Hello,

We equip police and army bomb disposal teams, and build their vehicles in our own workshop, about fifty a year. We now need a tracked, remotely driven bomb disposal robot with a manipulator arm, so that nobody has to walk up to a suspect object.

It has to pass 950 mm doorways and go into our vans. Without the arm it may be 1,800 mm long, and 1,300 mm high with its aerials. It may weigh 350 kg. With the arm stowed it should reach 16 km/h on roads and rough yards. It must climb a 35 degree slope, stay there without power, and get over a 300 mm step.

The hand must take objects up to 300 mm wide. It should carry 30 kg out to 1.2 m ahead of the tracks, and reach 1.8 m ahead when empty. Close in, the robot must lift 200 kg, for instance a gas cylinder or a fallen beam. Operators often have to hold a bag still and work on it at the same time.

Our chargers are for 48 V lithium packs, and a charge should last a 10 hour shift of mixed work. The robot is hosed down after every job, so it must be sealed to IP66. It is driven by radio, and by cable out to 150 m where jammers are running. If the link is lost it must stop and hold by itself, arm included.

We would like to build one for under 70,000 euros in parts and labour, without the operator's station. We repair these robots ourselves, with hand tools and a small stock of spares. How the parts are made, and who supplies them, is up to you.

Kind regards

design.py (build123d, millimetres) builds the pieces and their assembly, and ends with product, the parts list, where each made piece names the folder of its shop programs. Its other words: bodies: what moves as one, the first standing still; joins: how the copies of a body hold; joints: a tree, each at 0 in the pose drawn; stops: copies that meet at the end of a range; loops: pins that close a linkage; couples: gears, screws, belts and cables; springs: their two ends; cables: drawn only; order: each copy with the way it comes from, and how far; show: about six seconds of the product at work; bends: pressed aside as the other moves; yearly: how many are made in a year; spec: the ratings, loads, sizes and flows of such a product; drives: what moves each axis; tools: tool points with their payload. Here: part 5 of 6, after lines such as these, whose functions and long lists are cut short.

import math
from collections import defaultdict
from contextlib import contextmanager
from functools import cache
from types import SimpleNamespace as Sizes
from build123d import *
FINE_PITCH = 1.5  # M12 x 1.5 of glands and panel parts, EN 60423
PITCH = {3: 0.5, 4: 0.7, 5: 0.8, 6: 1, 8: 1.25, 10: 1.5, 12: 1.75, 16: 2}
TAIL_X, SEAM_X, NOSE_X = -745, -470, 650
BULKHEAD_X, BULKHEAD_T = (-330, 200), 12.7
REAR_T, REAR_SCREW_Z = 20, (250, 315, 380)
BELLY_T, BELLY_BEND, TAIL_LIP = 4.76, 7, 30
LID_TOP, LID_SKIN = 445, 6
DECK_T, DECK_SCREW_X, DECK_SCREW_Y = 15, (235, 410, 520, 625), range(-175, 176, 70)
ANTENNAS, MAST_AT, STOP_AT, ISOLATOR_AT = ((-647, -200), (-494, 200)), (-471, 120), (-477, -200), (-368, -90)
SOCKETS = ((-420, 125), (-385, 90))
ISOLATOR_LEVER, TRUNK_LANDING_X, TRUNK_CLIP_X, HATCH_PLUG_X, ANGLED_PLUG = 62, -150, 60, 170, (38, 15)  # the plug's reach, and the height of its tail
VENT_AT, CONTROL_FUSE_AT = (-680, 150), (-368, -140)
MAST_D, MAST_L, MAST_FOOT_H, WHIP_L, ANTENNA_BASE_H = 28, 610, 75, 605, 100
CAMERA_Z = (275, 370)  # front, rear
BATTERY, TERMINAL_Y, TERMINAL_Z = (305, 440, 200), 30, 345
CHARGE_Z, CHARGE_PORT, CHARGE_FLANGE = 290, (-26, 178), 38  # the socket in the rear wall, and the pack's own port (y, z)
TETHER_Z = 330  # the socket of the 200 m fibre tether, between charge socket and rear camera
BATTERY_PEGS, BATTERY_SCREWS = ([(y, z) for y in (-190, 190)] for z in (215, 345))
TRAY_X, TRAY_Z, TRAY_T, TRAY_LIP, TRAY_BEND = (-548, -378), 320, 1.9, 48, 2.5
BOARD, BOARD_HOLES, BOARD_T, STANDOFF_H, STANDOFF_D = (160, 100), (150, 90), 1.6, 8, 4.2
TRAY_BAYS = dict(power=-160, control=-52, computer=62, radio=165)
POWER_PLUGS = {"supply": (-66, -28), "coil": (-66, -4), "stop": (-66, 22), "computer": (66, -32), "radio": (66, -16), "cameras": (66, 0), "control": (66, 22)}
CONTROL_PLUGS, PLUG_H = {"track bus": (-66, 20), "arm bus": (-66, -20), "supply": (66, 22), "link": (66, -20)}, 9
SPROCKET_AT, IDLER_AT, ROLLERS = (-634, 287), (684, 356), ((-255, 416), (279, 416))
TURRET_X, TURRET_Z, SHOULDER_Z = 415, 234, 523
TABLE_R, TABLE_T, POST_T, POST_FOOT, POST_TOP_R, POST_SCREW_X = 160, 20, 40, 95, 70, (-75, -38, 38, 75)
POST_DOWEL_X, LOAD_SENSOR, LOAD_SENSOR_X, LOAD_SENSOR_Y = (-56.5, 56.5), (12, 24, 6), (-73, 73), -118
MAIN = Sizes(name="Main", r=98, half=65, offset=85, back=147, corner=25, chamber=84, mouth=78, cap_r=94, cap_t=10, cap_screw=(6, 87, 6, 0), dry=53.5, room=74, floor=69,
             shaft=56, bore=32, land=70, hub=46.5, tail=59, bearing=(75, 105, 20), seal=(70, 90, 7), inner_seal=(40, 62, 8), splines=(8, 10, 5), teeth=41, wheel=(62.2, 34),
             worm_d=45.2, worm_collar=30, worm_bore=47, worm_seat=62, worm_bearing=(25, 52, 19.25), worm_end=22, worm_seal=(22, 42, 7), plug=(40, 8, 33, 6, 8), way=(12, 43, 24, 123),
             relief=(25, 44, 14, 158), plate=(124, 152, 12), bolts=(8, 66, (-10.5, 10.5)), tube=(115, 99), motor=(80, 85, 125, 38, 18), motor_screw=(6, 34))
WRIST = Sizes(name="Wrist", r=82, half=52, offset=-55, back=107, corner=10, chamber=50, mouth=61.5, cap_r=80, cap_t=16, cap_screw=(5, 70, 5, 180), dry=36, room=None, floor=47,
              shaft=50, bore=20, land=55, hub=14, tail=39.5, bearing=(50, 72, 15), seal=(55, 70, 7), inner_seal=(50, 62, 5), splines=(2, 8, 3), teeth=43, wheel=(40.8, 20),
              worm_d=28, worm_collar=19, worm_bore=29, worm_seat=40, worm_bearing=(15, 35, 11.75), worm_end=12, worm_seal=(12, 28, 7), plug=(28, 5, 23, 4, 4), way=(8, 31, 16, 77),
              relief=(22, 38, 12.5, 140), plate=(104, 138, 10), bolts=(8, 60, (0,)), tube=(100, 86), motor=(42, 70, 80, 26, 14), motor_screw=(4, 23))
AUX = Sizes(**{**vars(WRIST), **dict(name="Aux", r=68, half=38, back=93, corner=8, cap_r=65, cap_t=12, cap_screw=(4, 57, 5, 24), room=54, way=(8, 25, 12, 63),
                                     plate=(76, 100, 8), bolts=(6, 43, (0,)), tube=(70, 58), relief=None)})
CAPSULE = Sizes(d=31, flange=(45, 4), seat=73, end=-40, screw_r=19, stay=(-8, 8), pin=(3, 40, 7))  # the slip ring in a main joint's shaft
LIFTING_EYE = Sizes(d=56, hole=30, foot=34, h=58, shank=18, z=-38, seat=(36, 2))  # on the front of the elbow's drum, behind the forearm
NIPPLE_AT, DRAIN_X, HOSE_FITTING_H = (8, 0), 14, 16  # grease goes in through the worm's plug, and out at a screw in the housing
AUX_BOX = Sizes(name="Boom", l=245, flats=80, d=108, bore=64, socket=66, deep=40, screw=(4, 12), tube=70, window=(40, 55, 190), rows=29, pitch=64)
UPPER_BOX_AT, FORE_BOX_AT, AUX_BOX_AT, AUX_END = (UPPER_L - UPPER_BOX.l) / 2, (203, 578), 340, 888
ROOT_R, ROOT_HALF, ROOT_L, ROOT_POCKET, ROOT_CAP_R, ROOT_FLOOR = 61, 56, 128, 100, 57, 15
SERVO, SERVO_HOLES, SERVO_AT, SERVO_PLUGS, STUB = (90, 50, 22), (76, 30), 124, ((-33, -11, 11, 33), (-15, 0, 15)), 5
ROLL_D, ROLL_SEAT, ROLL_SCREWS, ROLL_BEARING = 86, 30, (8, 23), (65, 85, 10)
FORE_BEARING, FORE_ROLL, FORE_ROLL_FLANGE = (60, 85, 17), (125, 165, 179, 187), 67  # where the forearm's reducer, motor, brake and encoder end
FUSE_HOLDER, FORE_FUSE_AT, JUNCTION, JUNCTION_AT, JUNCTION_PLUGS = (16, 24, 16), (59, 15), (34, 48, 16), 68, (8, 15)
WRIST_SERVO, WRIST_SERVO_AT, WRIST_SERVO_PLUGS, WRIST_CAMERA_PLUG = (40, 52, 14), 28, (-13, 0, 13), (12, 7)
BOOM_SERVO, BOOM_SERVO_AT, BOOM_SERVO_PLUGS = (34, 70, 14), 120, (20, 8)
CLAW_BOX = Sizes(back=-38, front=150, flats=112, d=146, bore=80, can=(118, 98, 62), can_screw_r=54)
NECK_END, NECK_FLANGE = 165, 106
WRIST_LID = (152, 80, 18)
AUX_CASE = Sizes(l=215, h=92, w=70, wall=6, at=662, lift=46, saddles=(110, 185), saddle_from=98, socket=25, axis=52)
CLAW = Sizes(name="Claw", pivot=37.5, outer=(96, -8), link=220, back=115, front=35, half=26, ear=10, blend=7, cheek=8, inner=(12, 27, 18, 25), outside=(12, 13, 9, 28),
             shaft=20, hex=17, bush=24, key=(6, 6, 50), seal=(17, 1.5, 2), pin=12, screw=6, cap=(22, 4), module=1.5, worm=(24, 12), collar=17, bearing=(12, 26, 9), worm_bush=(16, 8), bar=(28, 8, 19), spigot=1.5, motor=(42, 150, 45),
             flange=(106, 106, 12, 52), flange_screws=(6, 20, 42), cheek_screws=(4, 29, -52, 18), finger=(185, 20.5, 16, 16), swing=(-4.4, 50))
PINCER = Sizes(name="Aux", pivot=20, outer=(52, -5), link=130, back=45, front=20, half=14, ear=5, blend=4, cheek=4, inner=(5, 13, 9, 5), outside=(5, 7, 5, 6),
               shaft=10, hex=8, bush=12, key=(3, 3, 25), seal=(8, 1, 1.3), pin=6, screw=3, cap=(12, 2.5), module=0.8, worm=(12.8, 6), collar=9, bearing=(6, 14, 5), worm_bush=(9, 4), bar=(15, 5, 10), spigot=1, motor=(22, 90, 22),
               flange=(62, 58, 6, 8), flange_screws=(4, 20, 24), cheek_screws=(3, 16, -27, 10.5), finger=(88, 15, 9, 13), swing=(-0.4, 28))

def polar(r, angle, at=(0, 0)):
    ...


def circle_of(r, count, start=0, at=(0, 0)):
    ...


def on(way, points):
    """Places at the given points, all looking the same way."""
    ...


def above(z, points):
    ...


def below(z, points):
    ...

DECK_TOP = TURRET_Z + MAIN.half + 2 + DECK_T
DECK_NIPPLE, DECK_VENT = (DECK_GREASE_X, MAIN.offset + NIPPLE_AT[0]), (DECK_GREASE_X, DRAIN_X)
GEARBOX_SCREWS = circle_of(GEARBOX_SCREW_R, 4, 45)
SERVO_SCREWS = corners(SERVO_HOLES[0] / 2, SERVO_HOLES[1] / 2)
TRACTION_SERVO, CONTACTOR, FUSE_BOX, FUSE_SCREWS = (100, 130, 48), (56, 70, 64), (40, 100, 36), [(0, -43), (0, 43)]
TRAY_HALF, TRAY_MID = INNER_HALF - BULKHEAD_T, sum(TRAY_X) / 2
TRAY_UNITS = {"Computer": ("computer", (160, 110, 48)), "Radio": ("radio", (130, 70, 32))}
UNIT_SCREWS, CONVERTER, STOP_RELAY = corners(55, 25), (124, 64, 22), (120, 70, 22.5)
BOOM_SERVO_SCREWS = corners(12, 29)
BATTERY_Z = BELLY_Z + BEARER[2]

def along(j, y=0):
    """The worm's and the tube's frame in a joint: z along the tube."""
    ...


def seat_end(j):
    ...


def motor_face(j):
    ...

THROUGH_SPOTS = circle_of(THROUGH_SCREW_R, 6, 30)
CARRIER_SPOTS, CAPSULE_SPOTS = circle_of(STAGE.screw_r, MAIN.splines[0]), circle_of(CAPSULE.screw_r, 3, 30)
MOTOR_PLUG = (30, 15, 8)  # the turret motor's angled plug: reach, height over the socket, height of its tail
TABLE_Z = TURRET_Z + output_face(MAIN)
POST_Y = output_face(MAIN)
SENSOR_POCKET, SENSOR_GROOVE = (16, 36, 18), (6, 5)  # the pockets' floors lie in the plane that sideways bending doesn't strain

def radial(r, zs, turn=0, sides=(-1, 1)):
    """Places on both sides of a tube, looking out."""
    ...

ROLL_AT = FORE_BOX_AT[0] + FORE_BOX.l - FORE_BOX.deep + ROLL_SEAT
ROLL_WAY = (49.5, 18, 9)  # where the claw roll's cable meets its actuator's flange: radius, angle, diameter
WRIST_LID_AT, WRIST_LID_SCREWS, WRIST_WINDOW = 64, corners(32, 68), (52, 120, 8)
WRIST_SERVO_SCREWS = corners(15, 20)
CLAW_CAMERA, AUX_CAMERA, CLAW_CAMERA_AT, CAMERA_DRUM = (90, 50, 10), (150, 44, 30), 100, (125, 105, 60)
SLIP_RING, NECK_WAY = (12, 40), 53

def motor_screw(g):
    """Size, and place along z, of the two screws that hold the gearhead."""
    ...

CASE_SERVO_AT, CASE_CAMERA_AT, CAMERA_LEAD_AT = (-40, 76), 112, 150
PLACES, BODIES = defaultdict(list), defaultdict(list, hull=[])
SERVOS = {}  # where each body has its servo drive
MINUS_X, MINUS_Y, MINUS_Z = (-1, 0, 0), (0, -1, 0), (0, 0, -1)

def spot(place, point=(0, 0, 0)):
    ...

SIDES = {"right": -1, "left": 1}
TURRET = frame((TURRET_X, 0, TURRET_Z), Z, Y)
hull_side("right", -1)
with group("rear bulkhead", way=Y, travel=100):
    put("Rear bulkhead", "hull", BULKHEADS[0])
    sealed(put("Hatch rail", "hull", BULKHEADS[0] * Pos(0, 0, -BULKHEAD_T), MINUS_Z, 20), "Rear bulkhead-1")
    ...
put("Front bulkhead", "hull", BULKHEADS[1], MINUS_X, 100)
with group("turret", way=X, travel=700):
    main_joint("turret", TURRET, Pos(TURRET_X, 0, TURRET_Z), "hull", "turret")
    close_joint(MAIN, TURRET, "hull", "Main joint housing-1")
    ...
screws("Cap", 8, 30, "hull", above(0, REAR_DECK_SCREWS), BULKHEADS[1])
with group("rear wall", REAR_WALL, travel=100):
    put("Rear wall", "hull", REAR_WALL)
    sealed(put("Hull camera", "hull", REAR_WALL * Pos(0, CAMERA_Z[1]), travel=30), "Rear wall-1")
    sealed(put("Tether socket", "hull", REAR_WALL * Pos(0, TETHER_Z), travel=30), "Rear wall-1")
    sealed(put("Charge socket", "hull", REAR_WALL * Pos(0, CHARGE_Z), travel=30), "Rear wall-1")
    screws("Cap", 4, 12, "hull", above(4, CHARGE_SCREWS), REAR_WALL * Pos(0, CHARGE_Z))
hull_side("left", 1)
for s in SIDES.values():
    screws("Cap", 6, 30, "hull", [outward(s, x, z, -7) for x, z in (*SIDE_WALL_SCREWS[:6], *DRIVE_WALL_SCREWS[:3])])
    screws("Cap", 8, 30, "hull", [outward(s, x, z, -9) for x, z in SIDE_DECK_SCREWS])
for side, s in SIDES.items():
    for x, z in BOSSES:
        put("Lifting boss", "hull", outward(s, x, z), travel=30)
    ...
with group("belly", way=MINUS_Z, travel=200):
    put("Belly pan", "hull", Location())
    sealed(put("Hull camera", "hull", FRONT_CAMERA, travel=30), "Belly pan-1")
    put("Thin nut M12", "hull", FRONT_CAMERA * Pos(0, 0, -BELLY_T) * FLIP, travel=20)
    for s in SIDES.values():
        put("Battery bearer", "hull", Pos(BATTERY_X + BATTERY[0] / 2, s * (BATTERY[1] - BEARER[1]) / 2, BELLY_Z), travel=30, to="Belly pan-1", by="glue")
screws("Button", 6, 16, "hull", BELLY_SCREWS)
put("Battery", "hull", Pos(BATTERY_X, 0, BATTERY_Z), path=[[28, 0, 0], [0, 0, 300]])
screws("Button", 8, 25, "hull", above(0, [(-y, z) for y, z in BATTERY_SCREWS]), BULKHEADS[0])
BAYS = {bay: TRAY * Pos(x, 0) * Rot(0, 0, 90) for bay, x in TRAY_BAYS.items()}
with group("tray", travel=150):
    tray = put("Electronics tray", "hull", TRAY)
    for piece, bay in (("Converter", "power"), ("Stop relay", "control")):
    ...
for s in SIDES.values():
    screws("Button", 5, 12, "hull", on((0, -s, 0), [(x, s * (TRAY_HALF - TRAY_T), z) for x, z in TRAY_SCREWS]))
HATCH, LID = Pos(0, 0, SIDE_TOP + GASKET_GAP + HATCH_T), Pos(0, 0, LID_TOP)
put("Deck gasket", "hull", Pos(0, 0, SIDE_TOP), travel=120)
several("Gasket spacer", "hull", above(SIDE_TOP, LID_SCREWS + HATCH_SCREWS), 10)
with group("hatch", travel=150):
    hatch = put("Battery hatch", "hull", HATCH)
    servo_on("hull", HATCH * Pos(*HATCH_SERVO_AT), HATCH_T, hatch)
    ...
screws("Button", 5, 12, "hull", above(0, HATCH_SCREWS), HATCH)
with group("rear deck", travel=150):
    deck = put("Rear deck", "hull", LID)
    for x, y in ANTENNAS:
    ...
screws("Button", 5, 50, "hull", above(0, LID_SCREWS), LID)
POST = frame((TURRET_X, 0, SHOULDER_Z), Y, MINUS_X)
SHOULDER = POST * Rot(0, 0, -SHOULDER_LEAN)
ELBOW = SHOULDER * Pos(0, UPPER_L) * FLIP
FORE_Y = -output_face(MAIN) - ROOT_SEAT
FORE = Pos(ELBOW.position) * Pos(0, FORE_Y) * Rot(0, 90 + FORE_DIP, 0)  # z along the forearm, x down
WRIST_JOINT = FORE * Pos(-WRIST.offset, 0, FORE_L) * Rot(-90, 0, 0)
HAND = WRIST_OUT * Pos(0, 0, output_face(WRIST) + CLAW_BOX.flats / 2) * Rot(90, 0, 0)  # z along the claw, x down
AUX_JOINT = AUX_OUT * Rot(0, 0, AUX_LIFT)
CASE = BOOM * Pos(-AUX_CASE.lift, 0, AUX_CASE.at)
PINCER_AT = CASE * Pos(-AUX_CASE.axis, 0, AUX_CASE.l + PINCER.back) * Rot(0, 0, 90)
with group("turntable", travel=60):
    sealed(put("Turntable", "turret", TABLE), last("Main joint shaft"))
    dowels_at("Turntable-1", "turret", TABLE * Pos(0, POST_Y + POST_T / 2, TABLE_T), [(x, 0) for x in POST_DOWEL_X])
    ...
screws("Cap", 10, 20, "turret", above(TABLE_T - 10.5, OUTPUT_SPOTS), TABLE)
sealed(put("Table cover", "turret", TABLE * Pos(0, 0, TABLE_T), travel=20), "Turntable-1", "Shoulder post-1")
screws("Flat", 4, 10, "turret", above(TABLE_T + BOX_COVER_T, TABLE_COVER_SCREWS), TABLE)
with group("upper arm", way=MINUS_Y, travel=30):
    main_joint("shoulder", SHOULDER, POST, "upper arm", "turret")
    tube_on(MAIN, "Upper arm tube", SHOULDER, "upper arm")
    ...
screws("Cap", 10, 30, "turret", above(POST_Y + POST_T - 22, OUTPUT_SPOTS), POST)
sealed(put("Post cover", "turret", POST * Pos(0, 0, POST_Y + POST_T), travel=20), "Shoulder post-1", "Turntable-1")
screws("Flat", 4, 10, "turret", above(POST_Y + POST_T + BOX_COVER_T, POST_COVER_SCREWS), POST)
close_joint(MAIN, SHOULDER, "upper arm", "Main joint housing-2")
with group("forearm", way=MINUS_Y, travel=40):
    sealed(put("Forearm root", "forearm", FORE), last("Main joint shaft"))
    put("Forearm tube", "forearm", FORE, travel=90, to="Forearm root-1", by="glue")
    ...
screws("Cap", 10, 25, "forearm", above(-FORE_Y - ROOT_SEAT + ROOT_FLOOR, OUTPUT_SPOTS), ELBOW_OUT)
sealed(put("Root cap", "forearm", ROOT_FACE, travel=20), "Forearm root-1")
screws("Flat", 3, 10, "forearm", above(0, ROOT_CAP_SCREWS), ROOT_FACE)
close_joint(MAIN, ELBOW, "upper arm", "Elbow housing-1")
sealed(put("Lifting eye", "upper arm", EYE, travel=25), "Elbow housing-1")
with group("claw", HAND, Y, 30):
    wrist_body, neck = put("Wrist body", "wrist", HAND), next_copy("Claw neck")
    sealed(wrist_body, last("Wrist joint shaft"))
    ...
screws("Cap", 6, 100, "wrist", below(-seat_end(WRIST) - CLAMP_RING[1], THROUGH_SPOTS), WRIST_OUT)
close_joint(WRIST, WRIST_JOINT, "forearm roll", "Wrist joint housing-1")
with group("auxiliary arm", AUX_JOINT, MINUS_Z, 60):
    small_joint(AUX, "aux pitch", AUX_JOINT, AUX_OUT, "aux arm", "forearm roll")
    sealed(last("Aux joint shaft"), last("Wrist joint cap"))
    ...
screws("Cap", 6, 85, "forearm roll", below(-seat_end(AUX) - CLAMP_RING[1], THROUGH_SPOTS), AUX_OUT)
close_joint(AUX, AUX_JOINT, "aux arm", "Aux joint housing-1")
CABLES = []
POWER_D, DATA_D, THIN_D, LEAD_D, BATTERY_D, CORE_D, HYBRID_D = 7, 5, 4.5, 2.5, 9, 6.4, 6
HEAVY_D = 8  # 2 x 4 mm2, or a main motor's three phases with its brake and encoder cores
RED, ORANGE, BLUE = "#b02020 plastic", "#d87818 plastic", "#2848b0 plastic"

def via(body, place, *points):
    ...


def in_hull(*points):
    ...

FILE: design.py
def cable(d, corners_of_run, finish="black rubber", radius=4):
    """Rounds each corner, with so many diameters' radius where there is room."""
    bodies, points = [body for body, _ in corners_of_run], [Vector(p) for _, p in corners_of_run]
    ways = [(b - a).normalized() for a, b in zip(points, points[1:])]
    turns = [0, *(math.tan(math.radians(a.get_angle(b)) / 2) for a, b in zip(ways, ways[1:])), 0]
    room = [((b - a).length - 0.5) / max(s + t, 1e-6) for a, b, s, t in zip(points, points[1:], turns, turns[1:])]
    through = [(bodies[0], points[0], ways[0])]
    for k in range(1, len(points) - 1):
        tangent = turns[k] * min(radius * d, room[k - 1], room[k])
        through += [(bodies[k], points[k] - ways[k - 1] * tangent, ways[k - 1]), (bodies[k], points[k] + ways[k] * tangent, ways[k])][:1 + (tangent > 0.3)]
    through.append((bodies[-1], points[-1], ways[-1]))
    CABLES.append({"d": d, "finish": finish, "through": [[body, [round(v, 2) for v in p], [round(v, 4) for v in way]] for body, p, way in through]})


def to_socket(body, place, x, y, height, lead):
    """Straight into a socket on top of a unit."""
    return via(body, place, (x, y, height + STUB + lead), (x, y, height + STUB))

def to_servo(body, column, row, lead=26):
    return to_socket(body, SERVOS[body], SERVO_PLUGS[0][column], SERVO_PLUGS[1][row], SERVO[2], lead)


def to_junction(end, side, lead=26):
    return to_socket("forearm roll", SERVOS["forearm roll"], JUNCTION_AT + end * JUNCTION_PLUGS[0], side * JUNCTION_PLUGS[1], JUNCTION[2], lead)


def to_boom(end, side, lead=22):
    return to_socket("aux arm", SERVOS["boom"], side * BOOM_SERVO_PLUGS[1], -end * BOOM_SERVO_PLUGS[0], BOOM_SERVO[2], lead)


def to_motor(j, at, body, lead=26):
    return via(body, at * along(j, motor_face(j) + sum(j.motor[1:]) + STUB), (0, 0, lead), (0, 0, 0))


def to_board(bay, plug, lead=40):
    x, y = (POWER_PLUGS if bay == "power" else CONTROL_PLUGS)[plug]
    top = STANDOFF_H - TRAY_T + BOARD_T + PLUG_H
    return via("hull", BAYS[bay], (x, y, top + lead), (x, y, top))


def to_unit(piece, x, y, lead=30):
    bay, size = TRAY_UNITS[piece]
    return via("hull", BAYS[bay], (x, y, size[2] + lead), (x, y, size[2]))


# The cables' lanes in a joint, side by side: from the foot of the hollow shaft, or from the encoder's head, round the dry room and into the way past the worm
LANES = {"Main": [[(4, 8, -65), (28, -24, -65), (62, -18, -63), (65.5, 22, -41)],
                  [(-2, 3, -65), (25, -32, -65), (69, -24, -62), (72, 18, -42.5)],
                  [(-7, -2, -65), (22, -39, -65), (64, -38, -54), (77.5, -8, -44.5)],
                  [(-10, -6, -65), (18, -60, -65), (56, -46, -46), (74, -18, -48), (81, 0, -47)],
                  [(-20.5, -7, -66), (-20.5, -44, -66), (12, -68, -60), (56, -48, -40), (75, -18, -42), (82, 0, -44)]],
         "Wrist": [[(2, 6, -43.5), (-12, -42, -43.5), (-46, -34, -43), (-46, 2, -27.5)],
                   [(-34.5, -3.5, -41), (-46, 20, -39.5), (-46, 36, -34.5)],
                   [(25.5, -7, -44), (20, -48, -44), (-28, -50, -44), (-50, -26, -42), (-50, 0, -31)]],
         "Aux": [[(2, 6, -43.5), (-9, -40, -43.5), (-43, -30, -43), (-45.5, 4, -23.5)],
                 [(25.5, -7, -44), (20, -44, -44), (-20, -48, -44), (-48, -22, -45), (-50, 0, -33), (-50, 20, -27)]]}
ENCODER = -1  # the last lane


def past_worm(j, at, body, lane, reach):
    """Along a lane, through the housing and past the motor, as far as reach."""
    *_, (x, _, z) = points = LANES[j.name][lane]
    return via(body, at, *points, (x, reach, z))


def through_joint(j, at, body, out_body, lane, reach):
    """From a small joint's output, down the hollow shaft and out to the tube."""
    x, y, _ = LANES[j.name][lane][0]
    return [*via(out_body, at, (x, y, -10)), *past_worm(j, at, body, lane, reach)]


def from_stator(at, body, lane, reach):
    """From a main joint's slip ring out to the tube."""
    x, y, _ = LANES["Main"][lane][0]
    return [*via(body, at, (x, y, CAPSULE.end)), *past_worm(MAIN, at, body, lane, reach)]


def back(run):
    return run[::-1]


# ---------------------------------------------------------------- supply and traction

WALL_X, LANE_X = BULKHEAD_X[0] - BULKHEAD_T / 2, -366
TERMINAL_X, UNDER_LID = BULKHEAD_X[0] + BULKHEAD_T / 2 - 14, LID_TOP - LID_SKIN - 40
DRIVE_X, DRIVE_TOP, FUSE_TOP, CONTACTOR_X, CONTACTOR_TOP = WALL_X - TRACTION_SERVO[2], 286, 271, WALL_X - CONTACTOR[2], 246
cable(BATTERY_D, in_hull((TERMINAL_X, TERMINAL_Y, TERMINAL_Z), (LANE_X, TERMINAL_Y, TERMINAL_Z), (LANE_X, TERMINAL_Y - 5, FUSE_TOP)), RED)
cable(BATTERY_D, in_hull((-352, 43, FUSE_TOP), (-352, 45, UNDER_LID + 20), (-352, ISOLATOR_AT[1] + 24, UNDER_LID + 20)), RED)
cable(BATTERY_D, in_hull((LANE_X - 6, ISOLATOR_AT[1] + 24, UNDER_LID + 20), (LANE_X - 6, -10, UNDER_LID + 20), (LANE_X - 6, -10, CONTACTOR_TOP)), RED)
cable(BATTERY_D, in_hull((TERMINAL_X, -TERMINAL_Y, TERMINAL_Z), (LANE_X - 1, -TERMINAL_Y, TERMINAL_Z), (LANE_X - 1, -85, 320), (LANE_X - 1, -85, DRIVE_TOP)))
cable(BATTERY_D, in_hull((DRIVE_X, -85, 268), (-425, -85, 268), (-425, 85, 268), (DRIVE_X, 85, 268)))
cable(DATA_D, in_hull((DRIVE_X, -80, 192), (-412, -80, 192), (-412, 80, 192), (DRIVE_X, 80, 192)), BLUE)
cable(DATA_D, [*back(to_board("control", "track bus")), *in_hull((-355, -110, 376), (-355, -110, DRIVE_TOP))], BLUE)
for s in SIDES.values():
    z = 225 + 10 * s
    cable(BATTERY_D, in_hull((CONTACTOR_X, s * 12 - 26, z), (-440, s * 12 - 26, z), (-440, s * 105, z), (DRIVE_X, s * 105, z)), RED)
    cable(14, in_hull((DRIVE_X, s * 145, 265), (SPROCKET_AT[0] + 87.3, s * 145, 265)), ORANGE)
    cable(DATA_D, in_hull((DRIVE_X, s * 120, 280), (-480, s * 120, 280), (-515, s * 11.5, SPROCKET_AT[1]), (SPROCKET_AT[0] + 29, s * 11.5, SPROCKET_AT[1])))
cable(HEAVY_D, in_hull((TAIL_X + REAR_T, 0, CHARGE_Z), (-692, 0, CHARGE_Z), (-680, 0, 200), (-540, 0, 172), (-450, CHARGE_PORT[0], 172), (-380, *CHARGE_PORT), (TERMINAL_X, *CHARGE_PORT)))
cable(THIN_D, in_hull((WALL_X - 20, 212, 178), (-408, 212, 178), (-408, 150, 195), (DRIVE_X, 150, 195)), BLUE)  # inclinometer

# ---------------------------------------------------------------- boards, computer, radio and cameras

FUSE_Z, CONVERTER_X, CONVERTER_Z = LID_TOP - LID_SKIN - FUSE_HOLDER[2], TRAY_MID + CONVERTER[0] / 2, TRAY_Z - TRAY_T - CONVERTER[2] / 2
RELAY_X = TRAY_MID + STOP_RELAY[0] / 2
cable(3, in_hull((CONTROL_FUSE_AT[0], ISOLATOR_AT[1] - 24, FUSE_Z + 8), (CONTROL_FUSE_AT[0], CONTROL_FUSE_AT[1] + FUSE_HOLDER[1] / 2, FUSE_Z + 8)), RED)
cable(3, in_hull((*CONTROL_FUSE_AT, FUSE_Z), (*CONTROL_FUSE_AT, CONVERTER_Z), (CONVERTER_X, CONTROL_FUSE_AT[1], CONVERTER_Z)), RED)
cable(3, in_hull((-368, -134, DRIVE_TOP), (-368, -134, CONVERTER_Z), (CONVERTER_X, -134, CONVERTER_Z)))  # its return
cable(DATA_D, [*in_hull((CONVERTER_X, -180, CONVERTER_Z), (-360, -180, CONVERTER_Z), (-360, -188, 366)), *to_board("power", "supply", 29)], RED)
cable(THIN_D, [*back(to_board("power", "cameras", 60)), *to_unit("Computer", 74, 44, 29)], RED)
cable(3, [*back(to_board("power", "coil", 24)), *in_hull((-346, -150, 361), (-346, -44, 322), (-346, -44, CONTACTOR_TOP))])
cable(THIN_D, [*back(to_board("power", "stop", 22)), *in_hull((-349, -176, 359), (-349, -160, CONVERTER_Z), (-349, -71, CONVERTER_Z), (RELAY_X, -71, CONVERTER_Z))])
cable(THIN_D, in_hull((*STOP_AT, UNDER_LID), (*STOP_AT, 382), (-356, -60, 382), (-356, -60, CONVERTER_Z), (RELAY_X, -60, CONVERTER_Z)))
cable(3, in_hull((RELAY_X, -80, CONVERTER_Z), (-378, -80, CONVERTER_Z), (-378, -80, DRIVE_TOP)))  # the traction drives' quick-stop inputs
cable(3, in_hull((RELAY_X, -28, CONVERTER_Z), (-381, -28, CONVERTER_Z), (-381, 80, CONVERTER_Z), (-381, 80, DRIVE_TOP)))
cable(THIN_D, [*back(to_board("power", "computer", 68)), *to_unit("Computer", 66, 30, 37)], RED)
cable(THIN_D, [*back(to_board("power", "radio", 80)), *to_unit("Radio", 52, 20, 65)], RED)
cable(THIN_D, [*back(to_board("power", "control", 30)), *to_board("control", "supply", 30)], RED)
cable(THIN_D, [*back(to_board("control", "link", 56)), *to_unit("Computer", 50, 20, 25)], BLUE)
cable(DATA_D, [*back(to_unit("Computer", 20, -44, 25)), *to_unit("Radio", 20, 20, 41)], BLUE)
for (x, y), port in zip(ANTENNAS, (52, 30)):
    cable(DATA_D, [*in_hull((x, y, LID_TOP + ANTENNA_BASE_H - 14), (x, y, 410)), *to_unit("Radio", port, -20 if y < 0 else 6, 58)])
# The tether socket's pigtail: between the traction brakes, and behind the tray to the radio's rear face
FIBRE_X, FIBRE_Z, RADIO_Y, RADIO_BACK = TRAY_X[0] - 5, TRAY_Z + 22, TRAY_BAYS["radio"], TRAY_MID - TRAY_UNITS["Radio"][1][0] / 2
cable(THIN_D, in_hull((TAIL_X + 14, 0, TETHER_Z), (-620, 0, TETHER_Z), (FIBRE_X, 0, FIBRE_Z), (FIBRE_X, RADIO_Y, FIBRE_Z), (RADIO_BACK, RADIO_Y, FIBRE_Z)), BLUE, 5)
cable(DATA_D, [*in_hull((*MAST_AT, LID_TOP + MAST_FOOT_H - 55 + MAST_L), (*MAST_AT, 412)), *to_unit("Computer", 0, -36, 20)])
cable(THIN_D, [*in_hull((TAIL_X + 14, 0, CAMERA_Z[1]), (-590, 0, CAMERA_Z[1]), (-570, 60, 395)), *to_unit("Computer", 66, 0, 27)])
cable(THIN_D, [*in_hull((NOSE_X + BELLY_T - 14, 0, CAMERA_Z[0]), (590, 0, CAMERA_Z[0]), (540, -140, CAMERA_Z[0]), (120, -170, CAMERA_Z[0]), (10, -170, 373),
                        (-290, 65, 373), (-340, 65, 387)), *to_unit("Computer", -66, -3, 19)])

# ---------------------------------------------------------------- the arm's trunk

(VIDEO_SOCKET, BUS_SOCKET), SOCKET_FOOT, OVER_PACK = SOCKETS, LID_TOP - 14, 376
TUBE_END, SMALL_TUBE_END = (motor_face(j) + sum(j.motor[1:]) for j in (MAIN, WRIST))
for s in SIDES.values():  # switched plus to the turret's and the arm's fuse
    cable(BATTERY_D, in_hull((-356, s * 163, 262), (-356, s * 194, 262)), RED)
cable(HEAVY_D, [*in_hull((-350, -214, DRIVE_TOP), (-350, -214, 335), (-358, -135, OVER_PACK), (-14, -135, OVER_PACK), (19, -135, 335)), *to_servo("hull", 0, 2, 45)])
cable(THIN_D, [*back(to_unit("Computer", -50, -45, 25)), *in_hull((*VIDEO_SOCKET, 405), (*VIDEO_SOCKET, SOCKET_FOOT))], BLUE)
cable(THIN_D, [*back(to_board("control", "arm bus", 50)), *in_hull((-402, 40, 388), (*BUS_SOCKET, 400), (*BUS_SOCKET, SOCKET_FOOT))], BLUE)
for k, (x, y) in enumerate(SOCKETS):  # outside, in a bow down to the hatch and along it
    crown, floor = LID_TOP + 60, HATCH.position.Z
    cable(POWER_D, in_hull((x + 17, y, crown - 8), (x + 110, y, crown), (TRUNK_LANDING_X, y, floor + 6.5), (TRUNK_CLIP_X + 20, y, floor + 6.5), (HATCH_PLUG_X - ANGLED_PLUG[0], y, floor + ANGLED_PLUG[1])), radius=20)
    cable(THIN_D, [*in_hull((HATCH_PLUG_X, y, floor - 10), (HATCH_PLUG_X, y, 370), (35, -60 - 10 * k, 337)), *to_servo("hull", 1, k, 45)], BLUE)

# Plus, minus and data: to the turret's slip ring, from it along the grooves of turntable and post to the shoulder's, and from that to the upper arm's drive
ROTOR_FACE, POST_FACE = CAPSULE.seat + CAPSULE.flange[1], POST_Y + POST_T
TRUNK = [(CORE_D, RED, in_hull((-356, 214, DRIVE_TOP), (-356, 214, 335), (-362, 148, OVER_PACK), (20, 148, OVER_PACK), (90, 140, 180), (140, 65.5, 186)), -3.5, 0),
         (CORE_D, "black rubber", in_hull((-362, 139, DRIVE_TOP), (-362, 139, OVER_PACK), (28, 139, OVER_PACK), (100, 138, 180), (146, 72, 185)), 3.5, 0),
         (DATA_D, "black rubber", [*back(to_servo("hull", 3, 0, 205)), *in_hull((140, 77.5, 175))], 0, 5)]
for lane, (d, finish, start, x, outside) in enumerate(TRUNK):
    foot, table, post, top = outside - 4, TABLE_Z + TABLE_T - 7 - outside, POST_FACE - 9.5 + outside, SHOULDER_Z + 2 + outside
    cable(d, [*start, *back(from_stator(TURRET, "hull", lane, 235))], finish)
    cable(d, via("turret", Pos(TURRET_X, 0, 0), (x, foot, TURRET_Z + ROTOR_FACE), (x, foot, table), (x, post, table), (x, post, top), (x, ROTOR_FACE, top)), finish)
    cable(d, [*from_stator(SHOULDER, "upper arm", lane, TUBE_END), *to_servo("upper arm", 0, lane, 40)], finish)
for x in LOAD_SENSOR_X:
    groove, z = math.copysign(5.5, x), POST_FACE - SENSOR_GROOVE[1] / 2
    cable(LEAD_D, via("turret", POST, (x, LOAD_SENSOR_Y, POST_FACE - SENSOR_POCKET[2] + LOAD_SENSOR[2]), (x, LOAD_SENSOR_Y, z), (groove, LOAD_SENSOR_Y - 1.5, z), (groove, 10, z), (groove, 10, ROTOR_FACE)), radius=3)
cable(3, [*from_stator(SHOULDER, "upper arm", 3, TUBE_END), *to_servo("upper arm", 1, 2, 55)])
PLUG_X = TURRET_X - TUBE_END - STUB - MOTOR_PLUG[2]
cable(HEAVY_D, [*back(to_servo("hull", 2, 1, 110)), *in_hull((PLUG_X, -30, TURRET_Z), (PLUG_X, MAIN.offset - MOTOR_PLUG[0], TURRET_Z))], ORANGE)
cable(LEAD_D, [*past_worm(MAIN, TURRET, "hull", ENCODER, 235), *in_hull((150, 82, 168), (130, -60, 168)), *to_servo("hull", 3, 2, 170)])
for joint, column in ((SHOULDER, 1), (ELBOW, 2)):
    cable(HEAVY_D, [*to_motor(MAIN, joint, "upper arm")[1:], *to_servo("upper arm", column, 1, 36)], ORANGE)
    cable(LEAD_D, [*past_worm(MAIN, joint, "upper arm", ENCODER, TUBE_END), *to_servo("upper arm", column, 0, 55)])
for x, y in (DECK_NIPPLE, DECK_VENT):  # the turret's grease hoses
    cable(6, in_hull((TURRET_X + MAIN.r + HOSE_FITTING_H, y, TURRET_Z), (x, y, TURRET_Z), (x, y, DECK_TOP - DECK_T - HOSE_FITTING_H)), "#d8d8d0 plastic", 6)

# Through the elbow: the forearm's supply by way of its fuse, data, and the roll motor's cable; the first two go on through the roll joint
FUSED, ROLL_END = SERVOS["upper arm"] * Pos(*FORE_FUSE_AT), ROLL_AT - FORE_ROLL[3]
cable(POWER_D, [*back(to_servo("upper arm", 2, 2)), *via("upper arm", FUSED, (0, 0, SERVO[2] + STUB + 26), (0, 0, FUSE_HOLDER[2]))], RED)
for d, lane, start, x, row in ((POWER_D, 0, via("upper arm", FUSED, (FUSE_HOLDER[0] / 2, 0, 12), (24, 0, 14)), -3.5, 2), (DATA_D, 2, back(to_servo("upper arm", 3, 0)), 3.5, 0)):
    cable(d, [*start, *back(from_stator(ELBOW, "upper arm", lane, TUBE_END))])
    cable(d, [*via("forearm", FORE, (x, -FORE_Y - ROTOR_FACE, 0), (x, -5, 0), (x, 0, ROOT_L), (x, 0, ROLL_END)),
              *via("forearm roll", FORE, (x, 0, FORE_BOX_AT[1])), *to_servo("forearm roll", 0, row)])
cable(CORE_D, [*back(to_servo("upper arm", 3, 1, 32)), *back(from_stator(ELBOW, "upper arm", 1, TUBE_END))], ORANGE)
cable(CORE_D, via("forearm", FORE, (0, -FORE_Y - ROTOR_FACE, -7), (0, -14, -7), (0, -14, ROOT_L), (0, -20, ROLL_END - 40), (0, -20, ROLL_END)), ORANGE)

# ---------------------------------------------------------------- wrist, claw and auxiliary arm

WRIST_PLUGS, ROLL_LANE = WRIST_LID_AT + WRIST_SERVO_AT - WRIST_SERVO[1] / 2 - STUB, polar(*ROLL_WAY[:2])
WRIST_FLOOR = CLAW_BOX.flats / 2 + WRIST_LID[2] - 3
PLUG_ROW, (HAND_IN, HAND_JAWS, HAND_ROLL_OUT) = WRIST_FLOOR - WRIST_SERVO[2] / 2, WRIST_SERVO_PLUGS
cable(THIN_D, [*back(to_servo("forearm roll", 3, 1)), *to_motor(WRIST, WRIST_JOINT, "forearm roll")[1:]], ORANGE)
cable(LEAD_D, [*past_worm(WRIST, WRIST_JOINT, "forearm roll", ENCODER, SMALL_TUBE_END), *to_servo("forearm roll", 2, 1, 45)])
for d, finish, side in ((POWER_D, RED, 1), (DATA_D, BLUE, -1)):
    cable(d, [*back(to_servo("forearm roll", 2, 1 + side)), *to_junction(-1, side, 26 + SERVO[2] - JUNCTION[2])], finish)
cable(HYBRID_D, [*back(to_junction(1, -1)), *back(through_joint(WRIST, WRIST_JOINT, "forearm roll", "wrist", 0, SMALL_TUBE_END + 30)),
                 *via("wrist", HAND, (-4, -34, 2), (34, -16, 8), (PLUG_ROW, HAND_IN, 14), (PLUG_ROW, HAND_IN, WRIST_PLUGS))])
cable(DATA_D, via("wrist", HAND, (PLUG_ROW, HAND_ROLL_OUT, WRIST_PLUGS), (PLUG_ROW, HAND_ROLL_OUT, 46), (*ROLL_LANE, 16), (*ROLL_LANE, CLAW_BOX.back + STUB)), ORANGE)
cable(DATA_D, via("wrist", HAND, (PLUG_ROW, HAND_JAWS, WRIST_PLUGS), (PLUG_ROW, HAND_JAWS, sum(SLIP_RING) / 2), (CLAW_BOX.bore / 2, 0, sum(SLIP_RING) / 2)), ORANGE)
cable(3, via("wrist", HAND, *[(x, y, CLAW_CAMERA_AT - 15) for x, y in ((WRIST_FLOOR - WRIST_SERVO[2] - STUB, WRIST_CAMERA_PLUG[0]), *(polar(38, angle) for angle in (30, 70, 110, 145)),
                                                                       (-34, 0), (-CLAW_BOX.flats / 2, 0))]))
for x in (-1.6, 1.6):  # the jaw motor's phases and brake, and its encoder
    cable(3, via("claw roll", HAND, (x, 28.5, SLIP_RING[1]), (x, 28.5, NECK_WAY), (x, 0, NECK_WAY), (x, 0, NECK_END + CLAW.back - CLAW.motor[2] - CLAW.motor[1])), ORANGE, 3.2)
cable(HYBRID_D, [*back(to_junction(1, 1)), *back(past_worm(WRIST, WRIST_JOINT, "forearm roll", 1, SMALL_TUBE_END + 30)),
                 *via("forearm roll", WRIST_JOINT, (*LANES["Wrist"][1][0][:2], -WRIST.half - WRIST.cap_t)),
                 *through_joint(AUX, AUX_JOINT, "aux arm", "forearm roll", 0, SMALL_TUBE_END), *to_boom(-1, 1)])
cable(THIN_D, [*back(to_motor(AUX, AUX_JOINT, "aux arm")), *to_boom(-1, -1)], ORANGE)
cable(LEAD_D, [*past_worm(AUX, AUX_JOINT, "aux arm", ENCODER, SMALL_TUBE_END), *to_boom(1, -1, 32)])
cable(HYBRID_D, [*back(to_boom(1, 1)), *via("aux arm", BOOM_GLAND, (0, 0, -AUX_BOX.flats / 2), (0, 0, -10))])
cable(HYBRID_D, [*via("aux arm", BOOM_GLAND, (0, 0, -10), *LOOP), *via("aux arm", CASE_SOCKET, (-ANGLED_PLUG[0], 0, ANGLED_PLUG[1]))], radius=8)
cable(HYBRID_D, [*via("aux arm", CASE_SOCKET, (0, 0, -10), (0, 0, -40)), *to_servo("aux arm", 2, 0, 30)])
cable(4, [*back(to_servo("aux arm", 3, 1, 22)), *via("aux arm", PINCER_AT, *[(0, 0, -sum(PINCER.motor[1:]) - out) for out in (8, 0)])], ORANGE)
cable(3, [*back(to_servo("aux arm", 3, 0, 18)), *via("aux arm", CASE, (-70, 0, CAMERA_LEAD_AT), (-AUX_CASE.h - 4.76, 0, CAMERA_LEAD_AT))])


# ================================================================ product

AL6061, AL7075, AL5052 = "aluminium 6061-T6", "aluminium 7075-T6", "aluminium 5052-H32"
STAINLESS, ALLOY_STEEL, BRONZE = "stainless steel 303", "alloy steel 42CrMo4", "phosphor bronze"
GREY, LIGHT_GREY, OLIVE, BLACK = "#7d827c paint", "#979c98 paint", "#4c5045 paint", "#1f2120 paint"
RUBBER, DARK_STEEL, NICKEL, ZINC_FLAKE = "black rubber", "blackened steel", "nickel steel", "black zinc flake steel"
TRACTION_DRIVE = "traction drive: brushless motor 48 V 3 kW, 10 N m (25 peak), planetary gearbox 12:1, spring brake 16 N m, encoder"
MAIN_GEARMOTOR = "gearmotor: brushless motor 48 V 1 kW, 2.3 N m, planetary gearbox 80 mm 20:1, spring brake, encoder"
SMALL_GEARMOTOR = "gearmotor: brushless motor 48 V 200 W, 0.55 N m, planetary gearbox 42 mm 35:1, spring brake, encoder"
CLAW_GEARMOTOR = "gearmotor: brushless motor 48 V 100 W with multi-turn absolute encoder, spring brake, planetary gearbox 42 mm 91:1, 15 N m"
AUX_GEARMOTOR = "gearmotor: brushless motor 48 V 25 W with multi-turn absolute encoder, spring brake, planetary gearbox 22 mm 128:1, 2 N m"
FORE_ACTUATOR = "hollow actuator 86 x 187: brushless motor 48 V 250 W, 0.75 N m, five-stage planetary reducer 581:1 with five planets, spring brake, two encoders"
ROLL_ACTUATOR = "hollow actuator 118 x 98: brushless motor 48 V 150 W, 0.9 N m, size 25 strain wave reducer 160:1, crossed roller output, spring brake, two encoders"
MAIN_WORM_SET = "worm and planetary reducer set 151:1: ground worm and CuAl10Ni bronze wheel, 85 centres, module 3.2, 41:1; case-hardened planetary stage, module 1.5, five planets"
SMALL_WORM_SET = "cylindrical worm reducer set, ground worm and CuAl10Ni bronze wheel on a steel hub, 55 centres, module 2, 43:1"
CLAW_WORM_SET = "twin-wheel worm reducer set, case-hardened, 37.5 centres, module 1.5, 36:1"
AUX_WORM_SET = "twin-wheel worm reducer set, case-hardened, 20 centres, module 0.8, 36:1"
JOINT_SLIP_RING = "capsule slip ring 31 x 113, 48 V, 6 ways of 30 A and 20 signal ways"
DAMPER = "oil damper 200 between lined eyes, with piggyback reservoir and bump stop"
SCREW_STANDARDS = {"Cap": "ISO4762", "Flat": "ISO10642", "Button": "ISO7380", "Hex": "ISO4017"}


def made(material, finish, folder=None):
    return {"material": material, "finish": finish, "folder": folder}


def bought(what, finish=None, grams=None, **more):
    return {"bought": what, **({"finish": finish} if finish else {}), **({"grams": grams} if grams else {}), **more}


def tapped_at(places, m, depth):
    return [{"male": False, "d": m, "pitch": PITCH[m], "from": spot(p), "to": spot(p, (0, 0, -depth))} for p in places]


def neck(length, pitch=FINE_PITCH, d=12):
    return [{"male": True, "d": d, "pitch": pitch, "from": [0, 0, 0], "to": [0, 0, -length]}]


def gearhead_threads(j):
    return tapped_at(below(0, circle_of(j.motor_screw[1], 4, 45)), j.motor_screw[0], 2.5 * j.motor_screw[0])


def jaw_threads(g):
    m, z = motor_screw(g)
    return tapped_at(radial(g.motor[0] / 2, [-z - g.motor[2]]), m, (g.motor[0] - 1.5 * g.worm[1]) / 2 - 1)


PIECES = {
    "Side plate right": made(AL6061, OLIVE),
    "Drive plate right": made(AL6061, OLIVE),
    "Splice bar": made(AL6061, GREY),
    "Traction gearbox": bought(TRACTION_DRIVE, "aluminium", 4600, threads=tapped_at(above(0, GEARBOX_SCREWS), 8, 18)),
    "Traction output": bought(TRACTION_DRIVE, "steel", 350),
    "Traction motor": bought(TRACTION_DRIVE, "black paint", 7800),
    "Traction brake": bought(TRACTION_DRIVE, DARK_STEEL, 1950),
    "Traction encoder": bought(TRACTION_DRIVE, "black plastic", 120),
    "Rear bulkhead": made(AL6061, GREY),
    "Hatch rail": made(AL6061, GREY),
    "Traction servo drive": bought("servo drive 48 V 80 A (180 A peak), CAN, brake output", "black paint", 900),
    "Contactor": bought("sealed contactor 48 V 300 A, 12 V coil, with precharge resistor", "black plastic", 430),
    "Main fuse": bought("fuse 200 A 80 V in a covered holder", "black plastic", 160),
    "Arm fuse": bought("fuse 80 A 80 V in a covered holder", "black plastic", 150),
    "Front bulkhead": made(AL6061, GREY),
    "Main joint housing": made(AL7075, GREY),
    "Output cover": made(AL7075, GREY),
    "Seal 70x90x7": bought("rotary lip seal 70x90x7, NBR", RUBBER, 26, material="rubber NBR"),
    "Main joint shaft": made(ALLOY_STEEL, NICKEL),
    "Dowel 10x24": bought("ISO 8734 hardened dowel pin 10x24", "steel", material="bearing steel 100Cr6"),
    "Dowel 8x28": bought("ISO 8734 hardened dowel pin 8x28", "steel", material="bearing steel 100Cr6"),
    "32915 inner ring": bought("taper roller bearing 32915", "steel", 180),
    "32915 outer ring": bought("taper roller bearing 32915", "steel", 340),
    "Main worm wheel": bought(MAIN_WORM_SET, "bronze", 2100),
    "Main joint cap": made(AL7075, GREY),
    "Sun bush": made(BRONZE, "bronze"),
    "Main encoder ring": bought("absolute magnetic ring encoder, 40 mm, 5 V, BiSS", "black plastic", 20),
    "Sun washer": bought("DIN 988 hardened shim ring 45 x 55 x 1", "steel", material="spring steel"),
    "Main encoder head": bought("absolute magnetic ring encoder, 40 mm, 5 V, BiSS", "green plastic", 5),
    "Main worm": bought(MAIN_WORM_SET, "steel", 1300),
    "32205B inner ring": bought("taper roller bearing 32205B", "steel", 66),
    "32205B outer ring": bought("taper roller bearing 32205B", "steel", 124),
    "Shim 52": bought("peelable shim ring 44 x 52 x 0.5", "steel", material="stainless steel 304"),
    "Main worm plug": made(AL7075, GREY),
    "Main motor plate": made(AL7075, GREY),
    "Main gearhead": bought(MAIN_GEARMOTOR, "steel", 2100, threads=gearhead_threads(MAIN)),
    "Main gearhead output": bought(MAIN_GEARMOTOR, "steel", 150),
    "Main motor": bought(MAIN_GEARMOTOR, "black paint", 2300),
    "Main brake": bought(MAIN_GEARMOTOR, DARK_STEEL, 550),
    "Main motor encoder": bought(MAIN_GEARMOTOR, "black paint", 80),
    "Turret deck": made(AL6061, GREY),
    "Rear wall": made(AL6061, LIGHT_GREY),
    "Hull camera": bought("panel camera 12 V 2 W, IP67, M12 neck", "black paint", 60, threads=neck(14)),
    "Side plate left": made(AL6061, OLIVE),
    "Drive plate left": made(AL6061, OLIVE),
    "Lifting boss": made(AL6061, GREY),
    "Tensioner bracket": made(AL6061, BLACK),
    "Idler arm": made(AL6061, GREY),
    "Wheel axle": made(AL7075, "aluminium"),
    "6005 inner ring": bought("BEARING 6005"),
    "6005 outer ring": bought("BEARING 6005"),
    "Large wheel": made(AL6061, BLACK),
    "Large tyre": made("rubber NR", RUBBER),
    "Hub cap": made(AL6061, GREY),
    "Clamp washer": bought("ISO 7093 large washer 13 x 37 x 3, stainless", "steel", 22),
    "Nut M10": bought("ISO4032 M10"),
    "Pivot housing": made(AL6061, GREY),
    "Pivot bush": made(BRONZE, "bronze"),
    "Swing arm right": made(AL6061, GREY),
    "Pivot shaft": made("stainless steel 420", "steel"),
    "Spring pin 6x50": bought("ISO 8752 spring pin 6x50", "steel", 7),
    "O-ring 21x2": bought("ORING 21x2"),
    "Damper body": bought(DAMPER, "black paint", 380),
    "Damper knob": bought(DAMPER, "#2848b0 paint", 8),
    "Damper rod": bought(DAMPER, "steel", 140),
    "Strut spring": made("spring steel", "black paint"),
    "Spring seat": bought(DAMPER, "black paint", 20),
    "Strut bracket": made(AL6061, GREY),
    "Road wheel": made(AL6061, BLACK),
    "Road tyre": made("rubber NR", RUBBER),
    "Guide wheel": made("acetal (POM)", "black plastic"),
    "Roller bracket": made(AL6061, GREY),
    "Roller stub": made(AL7075, "aluminium"),
    "Roller": made(AL6061, BLACK),
    "Roller tyre": made("rubber NR", RUBBER),
    "6004 inner ring": bought("BEARING 6004"),
    "6004 outer ring": bought("BEARING 6004"),
    "Roller cap": made(AL6061, GREY),
    "Drive shaft": made(ALLOY_STEEL, NICKEL),
    "32008 inner ring": bought("taper roller bearing 32008", "steel", 94),
    "32008 outer ring": bought("taper roller bearing 32008", "steel", 176),
    "Shim 68": bought("peelable shim ring 60 x 68 x 0.5", "steel", material="stainless steel 304"),
    "Shaft carrier": made(AL6061, GREY),
    "Seal 40x62x8": bought("rotary lip seal 40x62x8, NBR", RUBBER, 18, material="rubber NBR"),
    "Key 10x8x40": bought("DIN 6885 A parallel key 10x8x40", "steel", material="steel C45"),
    "Sprocket cage": made(AL7075, BLACK),
    "Sprocket rim": made(AL6061, BLACK),
    "Sprocket hub": made(AL7075, GREY),
    "Track": bought("steel-corded rubber track belt 150 x 72, 49 links", RUBBER, 13000, material="rubber"),
    "Swing arm left": made(AL6061, GREY),
    "Belly pan": made(AL5052, OLIVE),
    "Thin nut M12": bought("ISO4035 M12x1.5"),
    "Battery": bought("lithium battery pack 48 V 100 Ah with protection, fused charge port, thermistors and heater", "#20304a plastic", 30000, threads=tapped_at(on(MINUS_X, [(0, y, z - BATTERY_Z) for y, z in BATTERY_SCREWS]), 8, 16)),
    "Electronics tray": made(AL5052, LIGHT_GREY),
    "Computer": bought("embedded computer 12 V 25 W with eight-channel video encoder, compass and satellite receiver", "black paint", 900, threads=tapped_at(below(0, UNIT_SCREWS), 4, 10)),
    "Radio": bought("radio and fibre link module 12 V 15 W, two antenna ports and a fibre port", "aluminium", 350, threads=tapped_at(below(0, UNIT_SCREWS), 4, 10)),
    "Standoff M3x8": bought("STANDOFF M3x8"),
    "Power board": made("FR4", "green plastic"),
    "Control board": made("FR4", "green plastic"),
    "Deck gasket": made("foam", RUBBER),
    "Gasket spacer": bought("spacer ring 5.3 x 8 x 2, stainless", "steel", 0.5),
    "Battery hatch": made(AL5052, LIGHT_GREY),
    "Servo drive": bought("servo drive 48 V, three axes, 25 A each (50 A peak), twelve sockets: 100 A for each pole, motors, encoders, sensor, and supply, CAN and video looped through", "black paint", 160, threads=tapped_at(below(0, SERVO_SCREWS), 3, 8)),
    "Gland M12": bought("cable gland M12, IP68", "black plastic", 6, threads=neck(10)),
    "Rear deck": made(AL6061, LIGHT_GREY),
    "Antenna base": made(AL6061, GREY),
    "Antenna": bought("whip antenna with spring foot, M12 stud", "black plastic", 260, threads=neck(14, PITCH[12])),
    "Mast foot": made(AL6061, GREY),
    "Mast tube": made(AL6061, GREY),
    "Mast camera": bought("four-way camera head 12 V 6 W, IP67", LIGHT_GREY, 300),
    "Deck socket": bought("sealed signal connector with plug, 8 ways, M12 neck", "steel", 130, threads=neck(14)),
    "Vent": bought("membrane vent plug M12", "black plastic", 4, threads=neck(8)),
    "Stop switch": bought("emergency stop switch 22 mm, two break contacts, 12 V 6 A", "#c01830 plastic", 30),
    "Stop contacts": bought("emergency stop switch 22 mm, two break contacts, 12 V 6 A", "black plastic", 40),
    "Isolator switch": bought("battery isolator switch 48 V 250 A", "black plastic", 60),
    "Isolator contacts": bought("battery isolator switch 48 V 250 A", "black plastic", 160),
    "Turntable": made(AL7075, GREY),
    "Shoulder post": made(AL7075, GREY),
    "Table cover": made(AL5052, GREY),
    "Upper arm tube": made(AL6061, GREY),
    "Upper arm box": made(AL6061, GREY),
    "Upper arm gasket": made("foam", RUBBER),
    "Upper arm cover": made(AL5052, GREY),

    "Upper arm drive cover": made(AL5052, GREY),
    "Post cover": made(AL5052, GREY),
    "Forearm root": made(AL7075, GREY),
    "Forearm tube": made(AL6061, GREY),
    "Forearm box": made(AL6061, GREY),
    "Roll sleeve": made(AL7075, GREY),
    "Roll spindle": made(AL7075, GREY),
    "6813 inner ring": bought("sealed ball bearing 6813", "steel", 46),
    "6813 outer ring": bought("sealed ball bearing 6813", "steel", 84),
    "Seal 70x85x8": bought("rotary lip seal 70x85x8, NBR", RUBBER, 20, material="rubber NBR"),
    "Dowel 6x16": bought("ISO 8734 hardened dowel pin 6x16", "steel", material="bearing steel 100Cr6"),
    "Roll reducer": bought(ROLL_ACTUATOR, GREY, 1500),
    "Roll output": bought(ROLL_ACTUATOR, "steel", 280, threads=tapped_at(above(0, THROUGH_SPOTS), 6, 13)),
    "Roll motor": bought(ROLL_ACTUATOR, "black paint", 600),
    "Roll brake": bought(ROLL_ACTUATOR, DARK_STEEL, 220),
    "Roll encoder": bought(ROLL_ACTUATOR, "black plastic", 40),
    "Wrist joint housing": made(AL7075, GREY),
    "Seal 55x70x7": bought("rotary lip seal 55x70x7, NBR", RUBBER, 14, material="rubber NBR"),
    "Wrist joint shaft": made(ALLOY_STEEL, NICKEL),
    "32910 inner ring": bought("taper roller bearing 32910", "steel", 66),
    "32910 outer ring": bought("taper roller bearing 32910", "steel", 124),
    "Small worm wheel": bought(SMALL_WORM_SET, "bronze", 640),
    "Wrist joint cap": made(AL7075, GREY),
    "Small clamp ring": made(AL7075, "aluminium"),
    "Small encoder ring": bought("absolute magnetic ring encoder, 50 mm, 5 V, BiSS", "black plastic", 20),
    "Wrist worm": bought(SMALL_WORM_SET, "steel", 320),
    "30202 inner ring": bought("taper roller bearing 30202", "steel", 19),
    "30202 outer ring": bought("taper roller bearing 30202", "steel", 36),
    "Shim 35": bought("peelable shim ring 27 x 35 x 0.5", "steel", material="stainless steel 304"),
    "Wrist worm plug": made(AL7075, GREY),
    "Wrist motor plate": made(AL7075, GREY),
    "Small gearhead": bought(SMALL_GEARMOTOR, "steel", 420, threads=gearhead_threads(WRIST)),
    "Small gearhead output": bought(SMALL_GEARMOTOR, "steel", 25),
    "Small motor": bought(SMALL_GEARMOTOR, "black paint", 450),
    "Small brake": bought(SMALL_GEARMOTOR, DARK_STEEL, 90),
    "Small motor encoder": bought(SMALL_GEARMOTOR, "black paint", 20),
    "Wrist tube": made(AL6061, GREY),
    "Forearm gasket": made("foam", RUBBER),
    "Forearm cover": made(AL5052, GREY),
    "Forearm drive cover": made(AL5052, GREY),
    "Forearm rest cover": made(AL5052, GREY),
    "Boom rest": made(AL6061, GREY),
    "Root cap": made(AL5052, GREY),
    "Wrist body": made(AL6061, GREY),
    "Claw neck": made(AL7075, GREY),
    "Slip ring stator": bought("through-bore slip ring 50 x 80, 12 ways, 48 V 5 A", "black plastic", 85),
    "Slip ring rotor": bought("through-bore slip ring 50 x 80, 12 ways, 48 V 5 A", "black plastic", 85),
    "Seal 65x85x5": bought("rotary lip seal 65x85x5, NBR", RUBBER, 16, material="rubber NBR"),
    "Roll can": made(AL6061, GREY),
    "Wrist gasket": made("foam", RUBBER),
    "Wrist lid": made(AL6061, GREY),
    "Claw camera": bought("drum camera with yoke 48 V 2 W, IP67", GREY, 260),
    "Claw gripper body": made(AL7075, GREY),
    "Claw jaw worm": bought(CLAW_WORM_SET, "steel", 130),
    "Claw thrust shaft washer": bought("thrust ball bearing 51101", "steel", 8),
    "Claw thrust housing washer": bought("thrust ball bearing 51101", "steel", 14),
    "Claw thrust bar": made(AL7075, GREY),
    "Claw jaw gearhead": bought(CLAW_GEARMOTOR, "steel", 420, threads=jaw_threads(CLAW)),
    "Claw jaw gearhead output": bought(CLAW_GEARMOTOR, "steel", 25),
    "Claw jaw motor": bought(CLAW_GEARMOTOR, "black paint", 420),
    "Claw jaw shaft": made(ALLOY_STEEL, NICKEL),
    "Key 6x6x50": bought("DIN 6885 A parallel key 6x6x50", "steel", material="steel C45"),
    "Claw jaw wheel": bought(CLAW_WORM_SET, "steel", 490),
    "O-ring 17x1.5": bought("ORING 17x1.5"),
    "Claw gripper cheek": made(AL7075, GREY),
    "Claw jaw bush": made(BRONZE, "bronze"),
    "Claw inner link": made(AL7075, GREY),
    "Claw shaft cap": made(AL6061, GREY),
    "Claw finger": made(AL7075, GREY),
    "Finger pad": made("rubber NBR", RUBBER),
    "Claw outer link": made(AL7075, GREY),
    "Claw inner pin": made(STAINLESS, "steel"),
    "Claw pin cap": made(AL6061, BLACK),
    "Claw outer pin": made(STAINLESS, "steel"),
    "Shim 72": bought("peelable shim ring 64 x 72 x 0.5", "steel", material="stainless steel 304"),
    "Small encoder head": bought("absolute magnetic ring encoder, 50 mm, 5 V, BiSS", "green plastic", 5),
    "Aux joint housing": made(AL7075, GREY),
    "Aux joint shaft": made(ALLOY_STEEL, NICKEL),
    "Aux joint cap": made(AL7075, GREY),
    "Aux worm": bought(SMALL_WORM_SET, "steel", 320),
    "Aux worm plug": made(AL7075, GREY),
    "Aux motor plate": made(AL7075, GREY),
    "Cable bush": bought("nylon cable bush 12 x 14 x 8", "black plastic", 0.4, material="PA12"),
    "Boom tube": made(AL6061, GREY),
    "Boom box": made(AL6061, GREY),
    "Boom barrel": made(AL6061, GREY),
    "Barrel plug": made(AL6061, GREY),
    "Boom gasket": made("foam", RUBBER),
    "Boom cover": made(AL5052, GREY),
    "Saddle": made(AL6061, GREY),
    "Aux case": made(AL6061, GREY),
    "Aux gripper body": made(AL7075, "aluminium"),
    "Aux jaw worm": bought(AUX_WORM_SET, "steel", 22),
    "Aux thrust shaft washer": bought("thrust ball bearing F6-14M", "steel", 1),
    "Aux thrust housing washer": bought("thrust ball bearing F6-14M", "steel", 2),
    "Aux thrust bar": made(AL7075, GREY),
    "Aux jaw gearhead": bought(AUX_GEARMOTOR, "steel", 70, threads=jaw_threads(PINCER)),
    "Aux jaw gearhead output": bought(AUX_GEARMOTOR, "steel", 4),
    "Aux jaw motor": bought(AUX_GEARMOTOR, "black paint", 90),
    "Aux jaw shaft": made(ALLOY_STEEL, NICKEL),
    "Key 3x3x25": bought("DIN 6885 A parallel key 3x3x25", "steel", material="steel C45"),
    "Aux jaw wheel": bought(AUX_WORM_SET, "steel", 75),
    "O-ring 8x1": bought("ORING 8x1"),
    "Aux gripper cheek": made(AL7075, "aluminium"),
    "Aux jaw bush": made(BRONZE, "bronze"),
    "Aux inner link": made(AL7075, "aluminium"),
    "Aux shaft cap": made(AL6061, GREY, "aux_pin_cap"),
    "Aux finger": made(AL7075, "aluminium"),
    "Aux fingertip": made("PA12", "black plastic"),
    "Aux outer link": made(AL7075, "aluminium"),
    "Aux inner pin": made(STAINLESS, "steel"),
    "Aux pin cap": made(AL6061, BLACK),
    "Aux outer pin": made(STAINLESS, "steel"),
    "Aux gasket": made("foam", RUBBER),
    "Aux lid": made(AL5052, GREY),
    "Aux camera": bought("zoom camera 48 V 4 W, IP67", GREY, 260),
    "Lead arm right": made(AL6061, GREY),
    "Lead arm left": made(AL6061, GREY),
    "Lead spring": made("spring steel", "black paint"),
    "Spring pin 6x45": bought("ISO 8752 spring pin 6x45", "steel", 6),
    "Bump stop": bought(DAMPER, RUBBER, 4, material="rubber"),
    "Eye sleeve": made(STAINLESS, "steel"),
    "Battery bearer": made(AL6061, "aluminium"),
    "Charge socket": bought("square-flange charging socket 60 V 30 A with screw cap, IP68", "steel", 70),
    "Converter": bought("DC converter 36 to 75 V in (100 V surge), 12 V 12 A out, cooled through its base", "aluminium", 320, threads=tapped_at(below(0, UNIT_SCREWS), 4, 10)),
    "Turret fuse": bought("fuse 35 A 80 V in a covered holder", "black plastic", 150),
    "Control fuse": bought("blade fuse 5 A 80 V in an adhesive holder", "black plastic", 10),
    "Forearm fuse": bought("blade fuse 25 A 80 V in an adhesive holder", "black plastic", 10),
    "Hand junction": bought("junction box on an adhesive foot, with two blade fuses 10 A 80 V: supply and data in, two hybrid sockets out", "black plastic", 35),
    "Tilt sensor": bought("two-axis inclinometer, CAN", "black plastic", 40),
    "Load sensor": bought("bonded strain gauge bridge with potted amplifier, 5 V", "black plastic", 8),
    "Small bearing seat": made(AL7075, "aluminium"),
    "Grease nipple": bought("DIN 3405 flush grease nipple M6, stainless", "steel", 2, threads=neck(6, PITCH[6], 6)),
    "Seal 110x130x7": bought("rotary lip seal 110x130x7, NBR", RUBBER, 40, material="rubber NBR"),
    "Seal 50x62x5": bought("rotary lip seal 50x62x5, NBR", RUBBER, 8, material="rubber NBR"),
    "Seal 22x42x7": bought("rotary lip seal 22x42x7, NBR", RUBBER, 10, material="rubber NBR"),
    "Seal 12x28x7": bought("rotary lip seal 12x28x7, NBR", RUBBER, 5, material="rubber NBR"),
    "32912 inner ring": bought("taper roller bearing 32912", "steel", 100),
    "32912 outer ring": bought("taper roller bearing 32912", "steel", 185),
    "Shim 85": bought("peelable shim ring 77 x 85 x 0.5", "steel", material="stainless steel 304"),
    "Forearm reducer": bought(FORE_ACTUATOR, "steel", 3300, threads=tapped_at(radial(ROLL_D / 2, [-z for z in ROLL_SCREWS]), 6, 12)),
    "Forearm output": bought(FORE_ACTUATOR, "steel", 320, threads=tapped_at(above(0, THROUGH_SPOTS), 6, 13)),
    "Forearm motor": bought(FORE_ACTUATOR, "black paint", 920),
    "Forearm brake": bought(FORE_ACTUATOR, DARK_STEEL, 260),
    "Forearm encoder": bought(FORE_ACTUATOR, "black plastic", 50),
    "Wrist servo drive": bought("servo drive 48 V, two axes, 5 A each (10 A peak), CAN, brake outputs, camera port", "black paint", 50, threads=tapped_at(below(0, WRIST_SERVO_SCREWS), 3, 8)),
    "Claw jaw brake": bought(CLAW_GEARMOTOR, DARK_STEEL, 90),
    "Aux jaw brake": bought(AUX_GEARMOTOR, DARK_STEEL, 20),
    "Hatch socket": bought("sealed signal connector with angled plug, 8 ways, M12 neck", "steel", 45, threads=neck(10)),
    "Cable clip": bought("adhesive cable clip 7 mm", "#979c98 plastic", 2, material="PA12"),
    "Hose fitting": bought("push-in fitting M6 for 6 mm grease hose, 250 bar", "brass", 10, threads=neck(6, PITCH[6], 6)),
    "Seal 30x40x7": bought("rotary lip seal 30x40x7, NBR", RUBBER, 6, material="rubber NBR"),
    "Roller spacer": made(AL7075, "aluminium"),
    "Planet carrier": bought(MAIN_WORM_SET, "steel", 2200, threads=tapped_at(above(seat_end(MAIN), CARRIER_SPOTS), 4, 12)),
    "Ring gear": bought(MAIN_WORM_SET, "steel", 700),
    "Elbow housing": made(AL7075, GREY),
    "Lifting eye": bought("swivel lifting eye bolt M12, 750 kg in any direction", DARK_STEEL, 190, threads=neck(LIFTING_EYE.shank, PITCH[12])),
    "Joint slip ring rotor": bought(JOINT_SLIP_RING, "aluminium", 110),
    "Joint slip ring stator": bought(JOINT_SLIP_RING, "aluminium", 110),
    "Spring pin 3x40": bought("ISO 8752 spring pin 3x40", "steel", 1.5),
    "Motor plug": bought(MAIN_GEARMOTOR, "steel", 40),
    "Claw worm bush": bought("ISO 2795 sintered bronze bush 12x16x8", "bronze", 5, material="phosphor bronze"),
    "Aux worm bush": bought("ISO 2795 sintered bronze bush 6x9x4", "bronze", 1, material="phosphor bronze"),
    "Boom servo drive": bought("servo drive 48 V, one axis, 6 A (12 A peak), brake output, supply, CAN and video looped through", "black paint", 55, threads=tapped_at(below(0, BOOM_SERVO_SCREWS), 3, 8)),
    "Stop relay": bought("two-channel safety relay 12 V 2 W, stop category 1: three instant contacts, and one delayed by 2 s", "#d8b020 plastic", 200, threads=tapped_at(below(0, UNIT_SCREWS), 4, 10)),
    "Case socket": bought("sealed hybrid connector with angled plug, 2 ways of 10 A and 6 signal ways, M12 neck", "steel", 45, threads=neck(10)),
    "Cable sleeve": bought("ferrite sleeve 6 x 11 x 28 in a plastic case", "#979c98 plastic", 8),
    "Tether socket": bought("sealed fibre socket with screw cap and pigtail, IP68, M12 neck", "steel", 45, threads=neck(14)),
    **{name: bought(f"{SCREW_STANDARDS[name.split()[0]]} {name.split()[2]}", ZINC_FLAKE) for name in PLACES if " screw M" in name},
}
for piece_name, entry in PIECES.items():
    if "folder" in entry:
        entry["folder"] = entry["folder"] or piece_name.lower().replace(" ", "_")
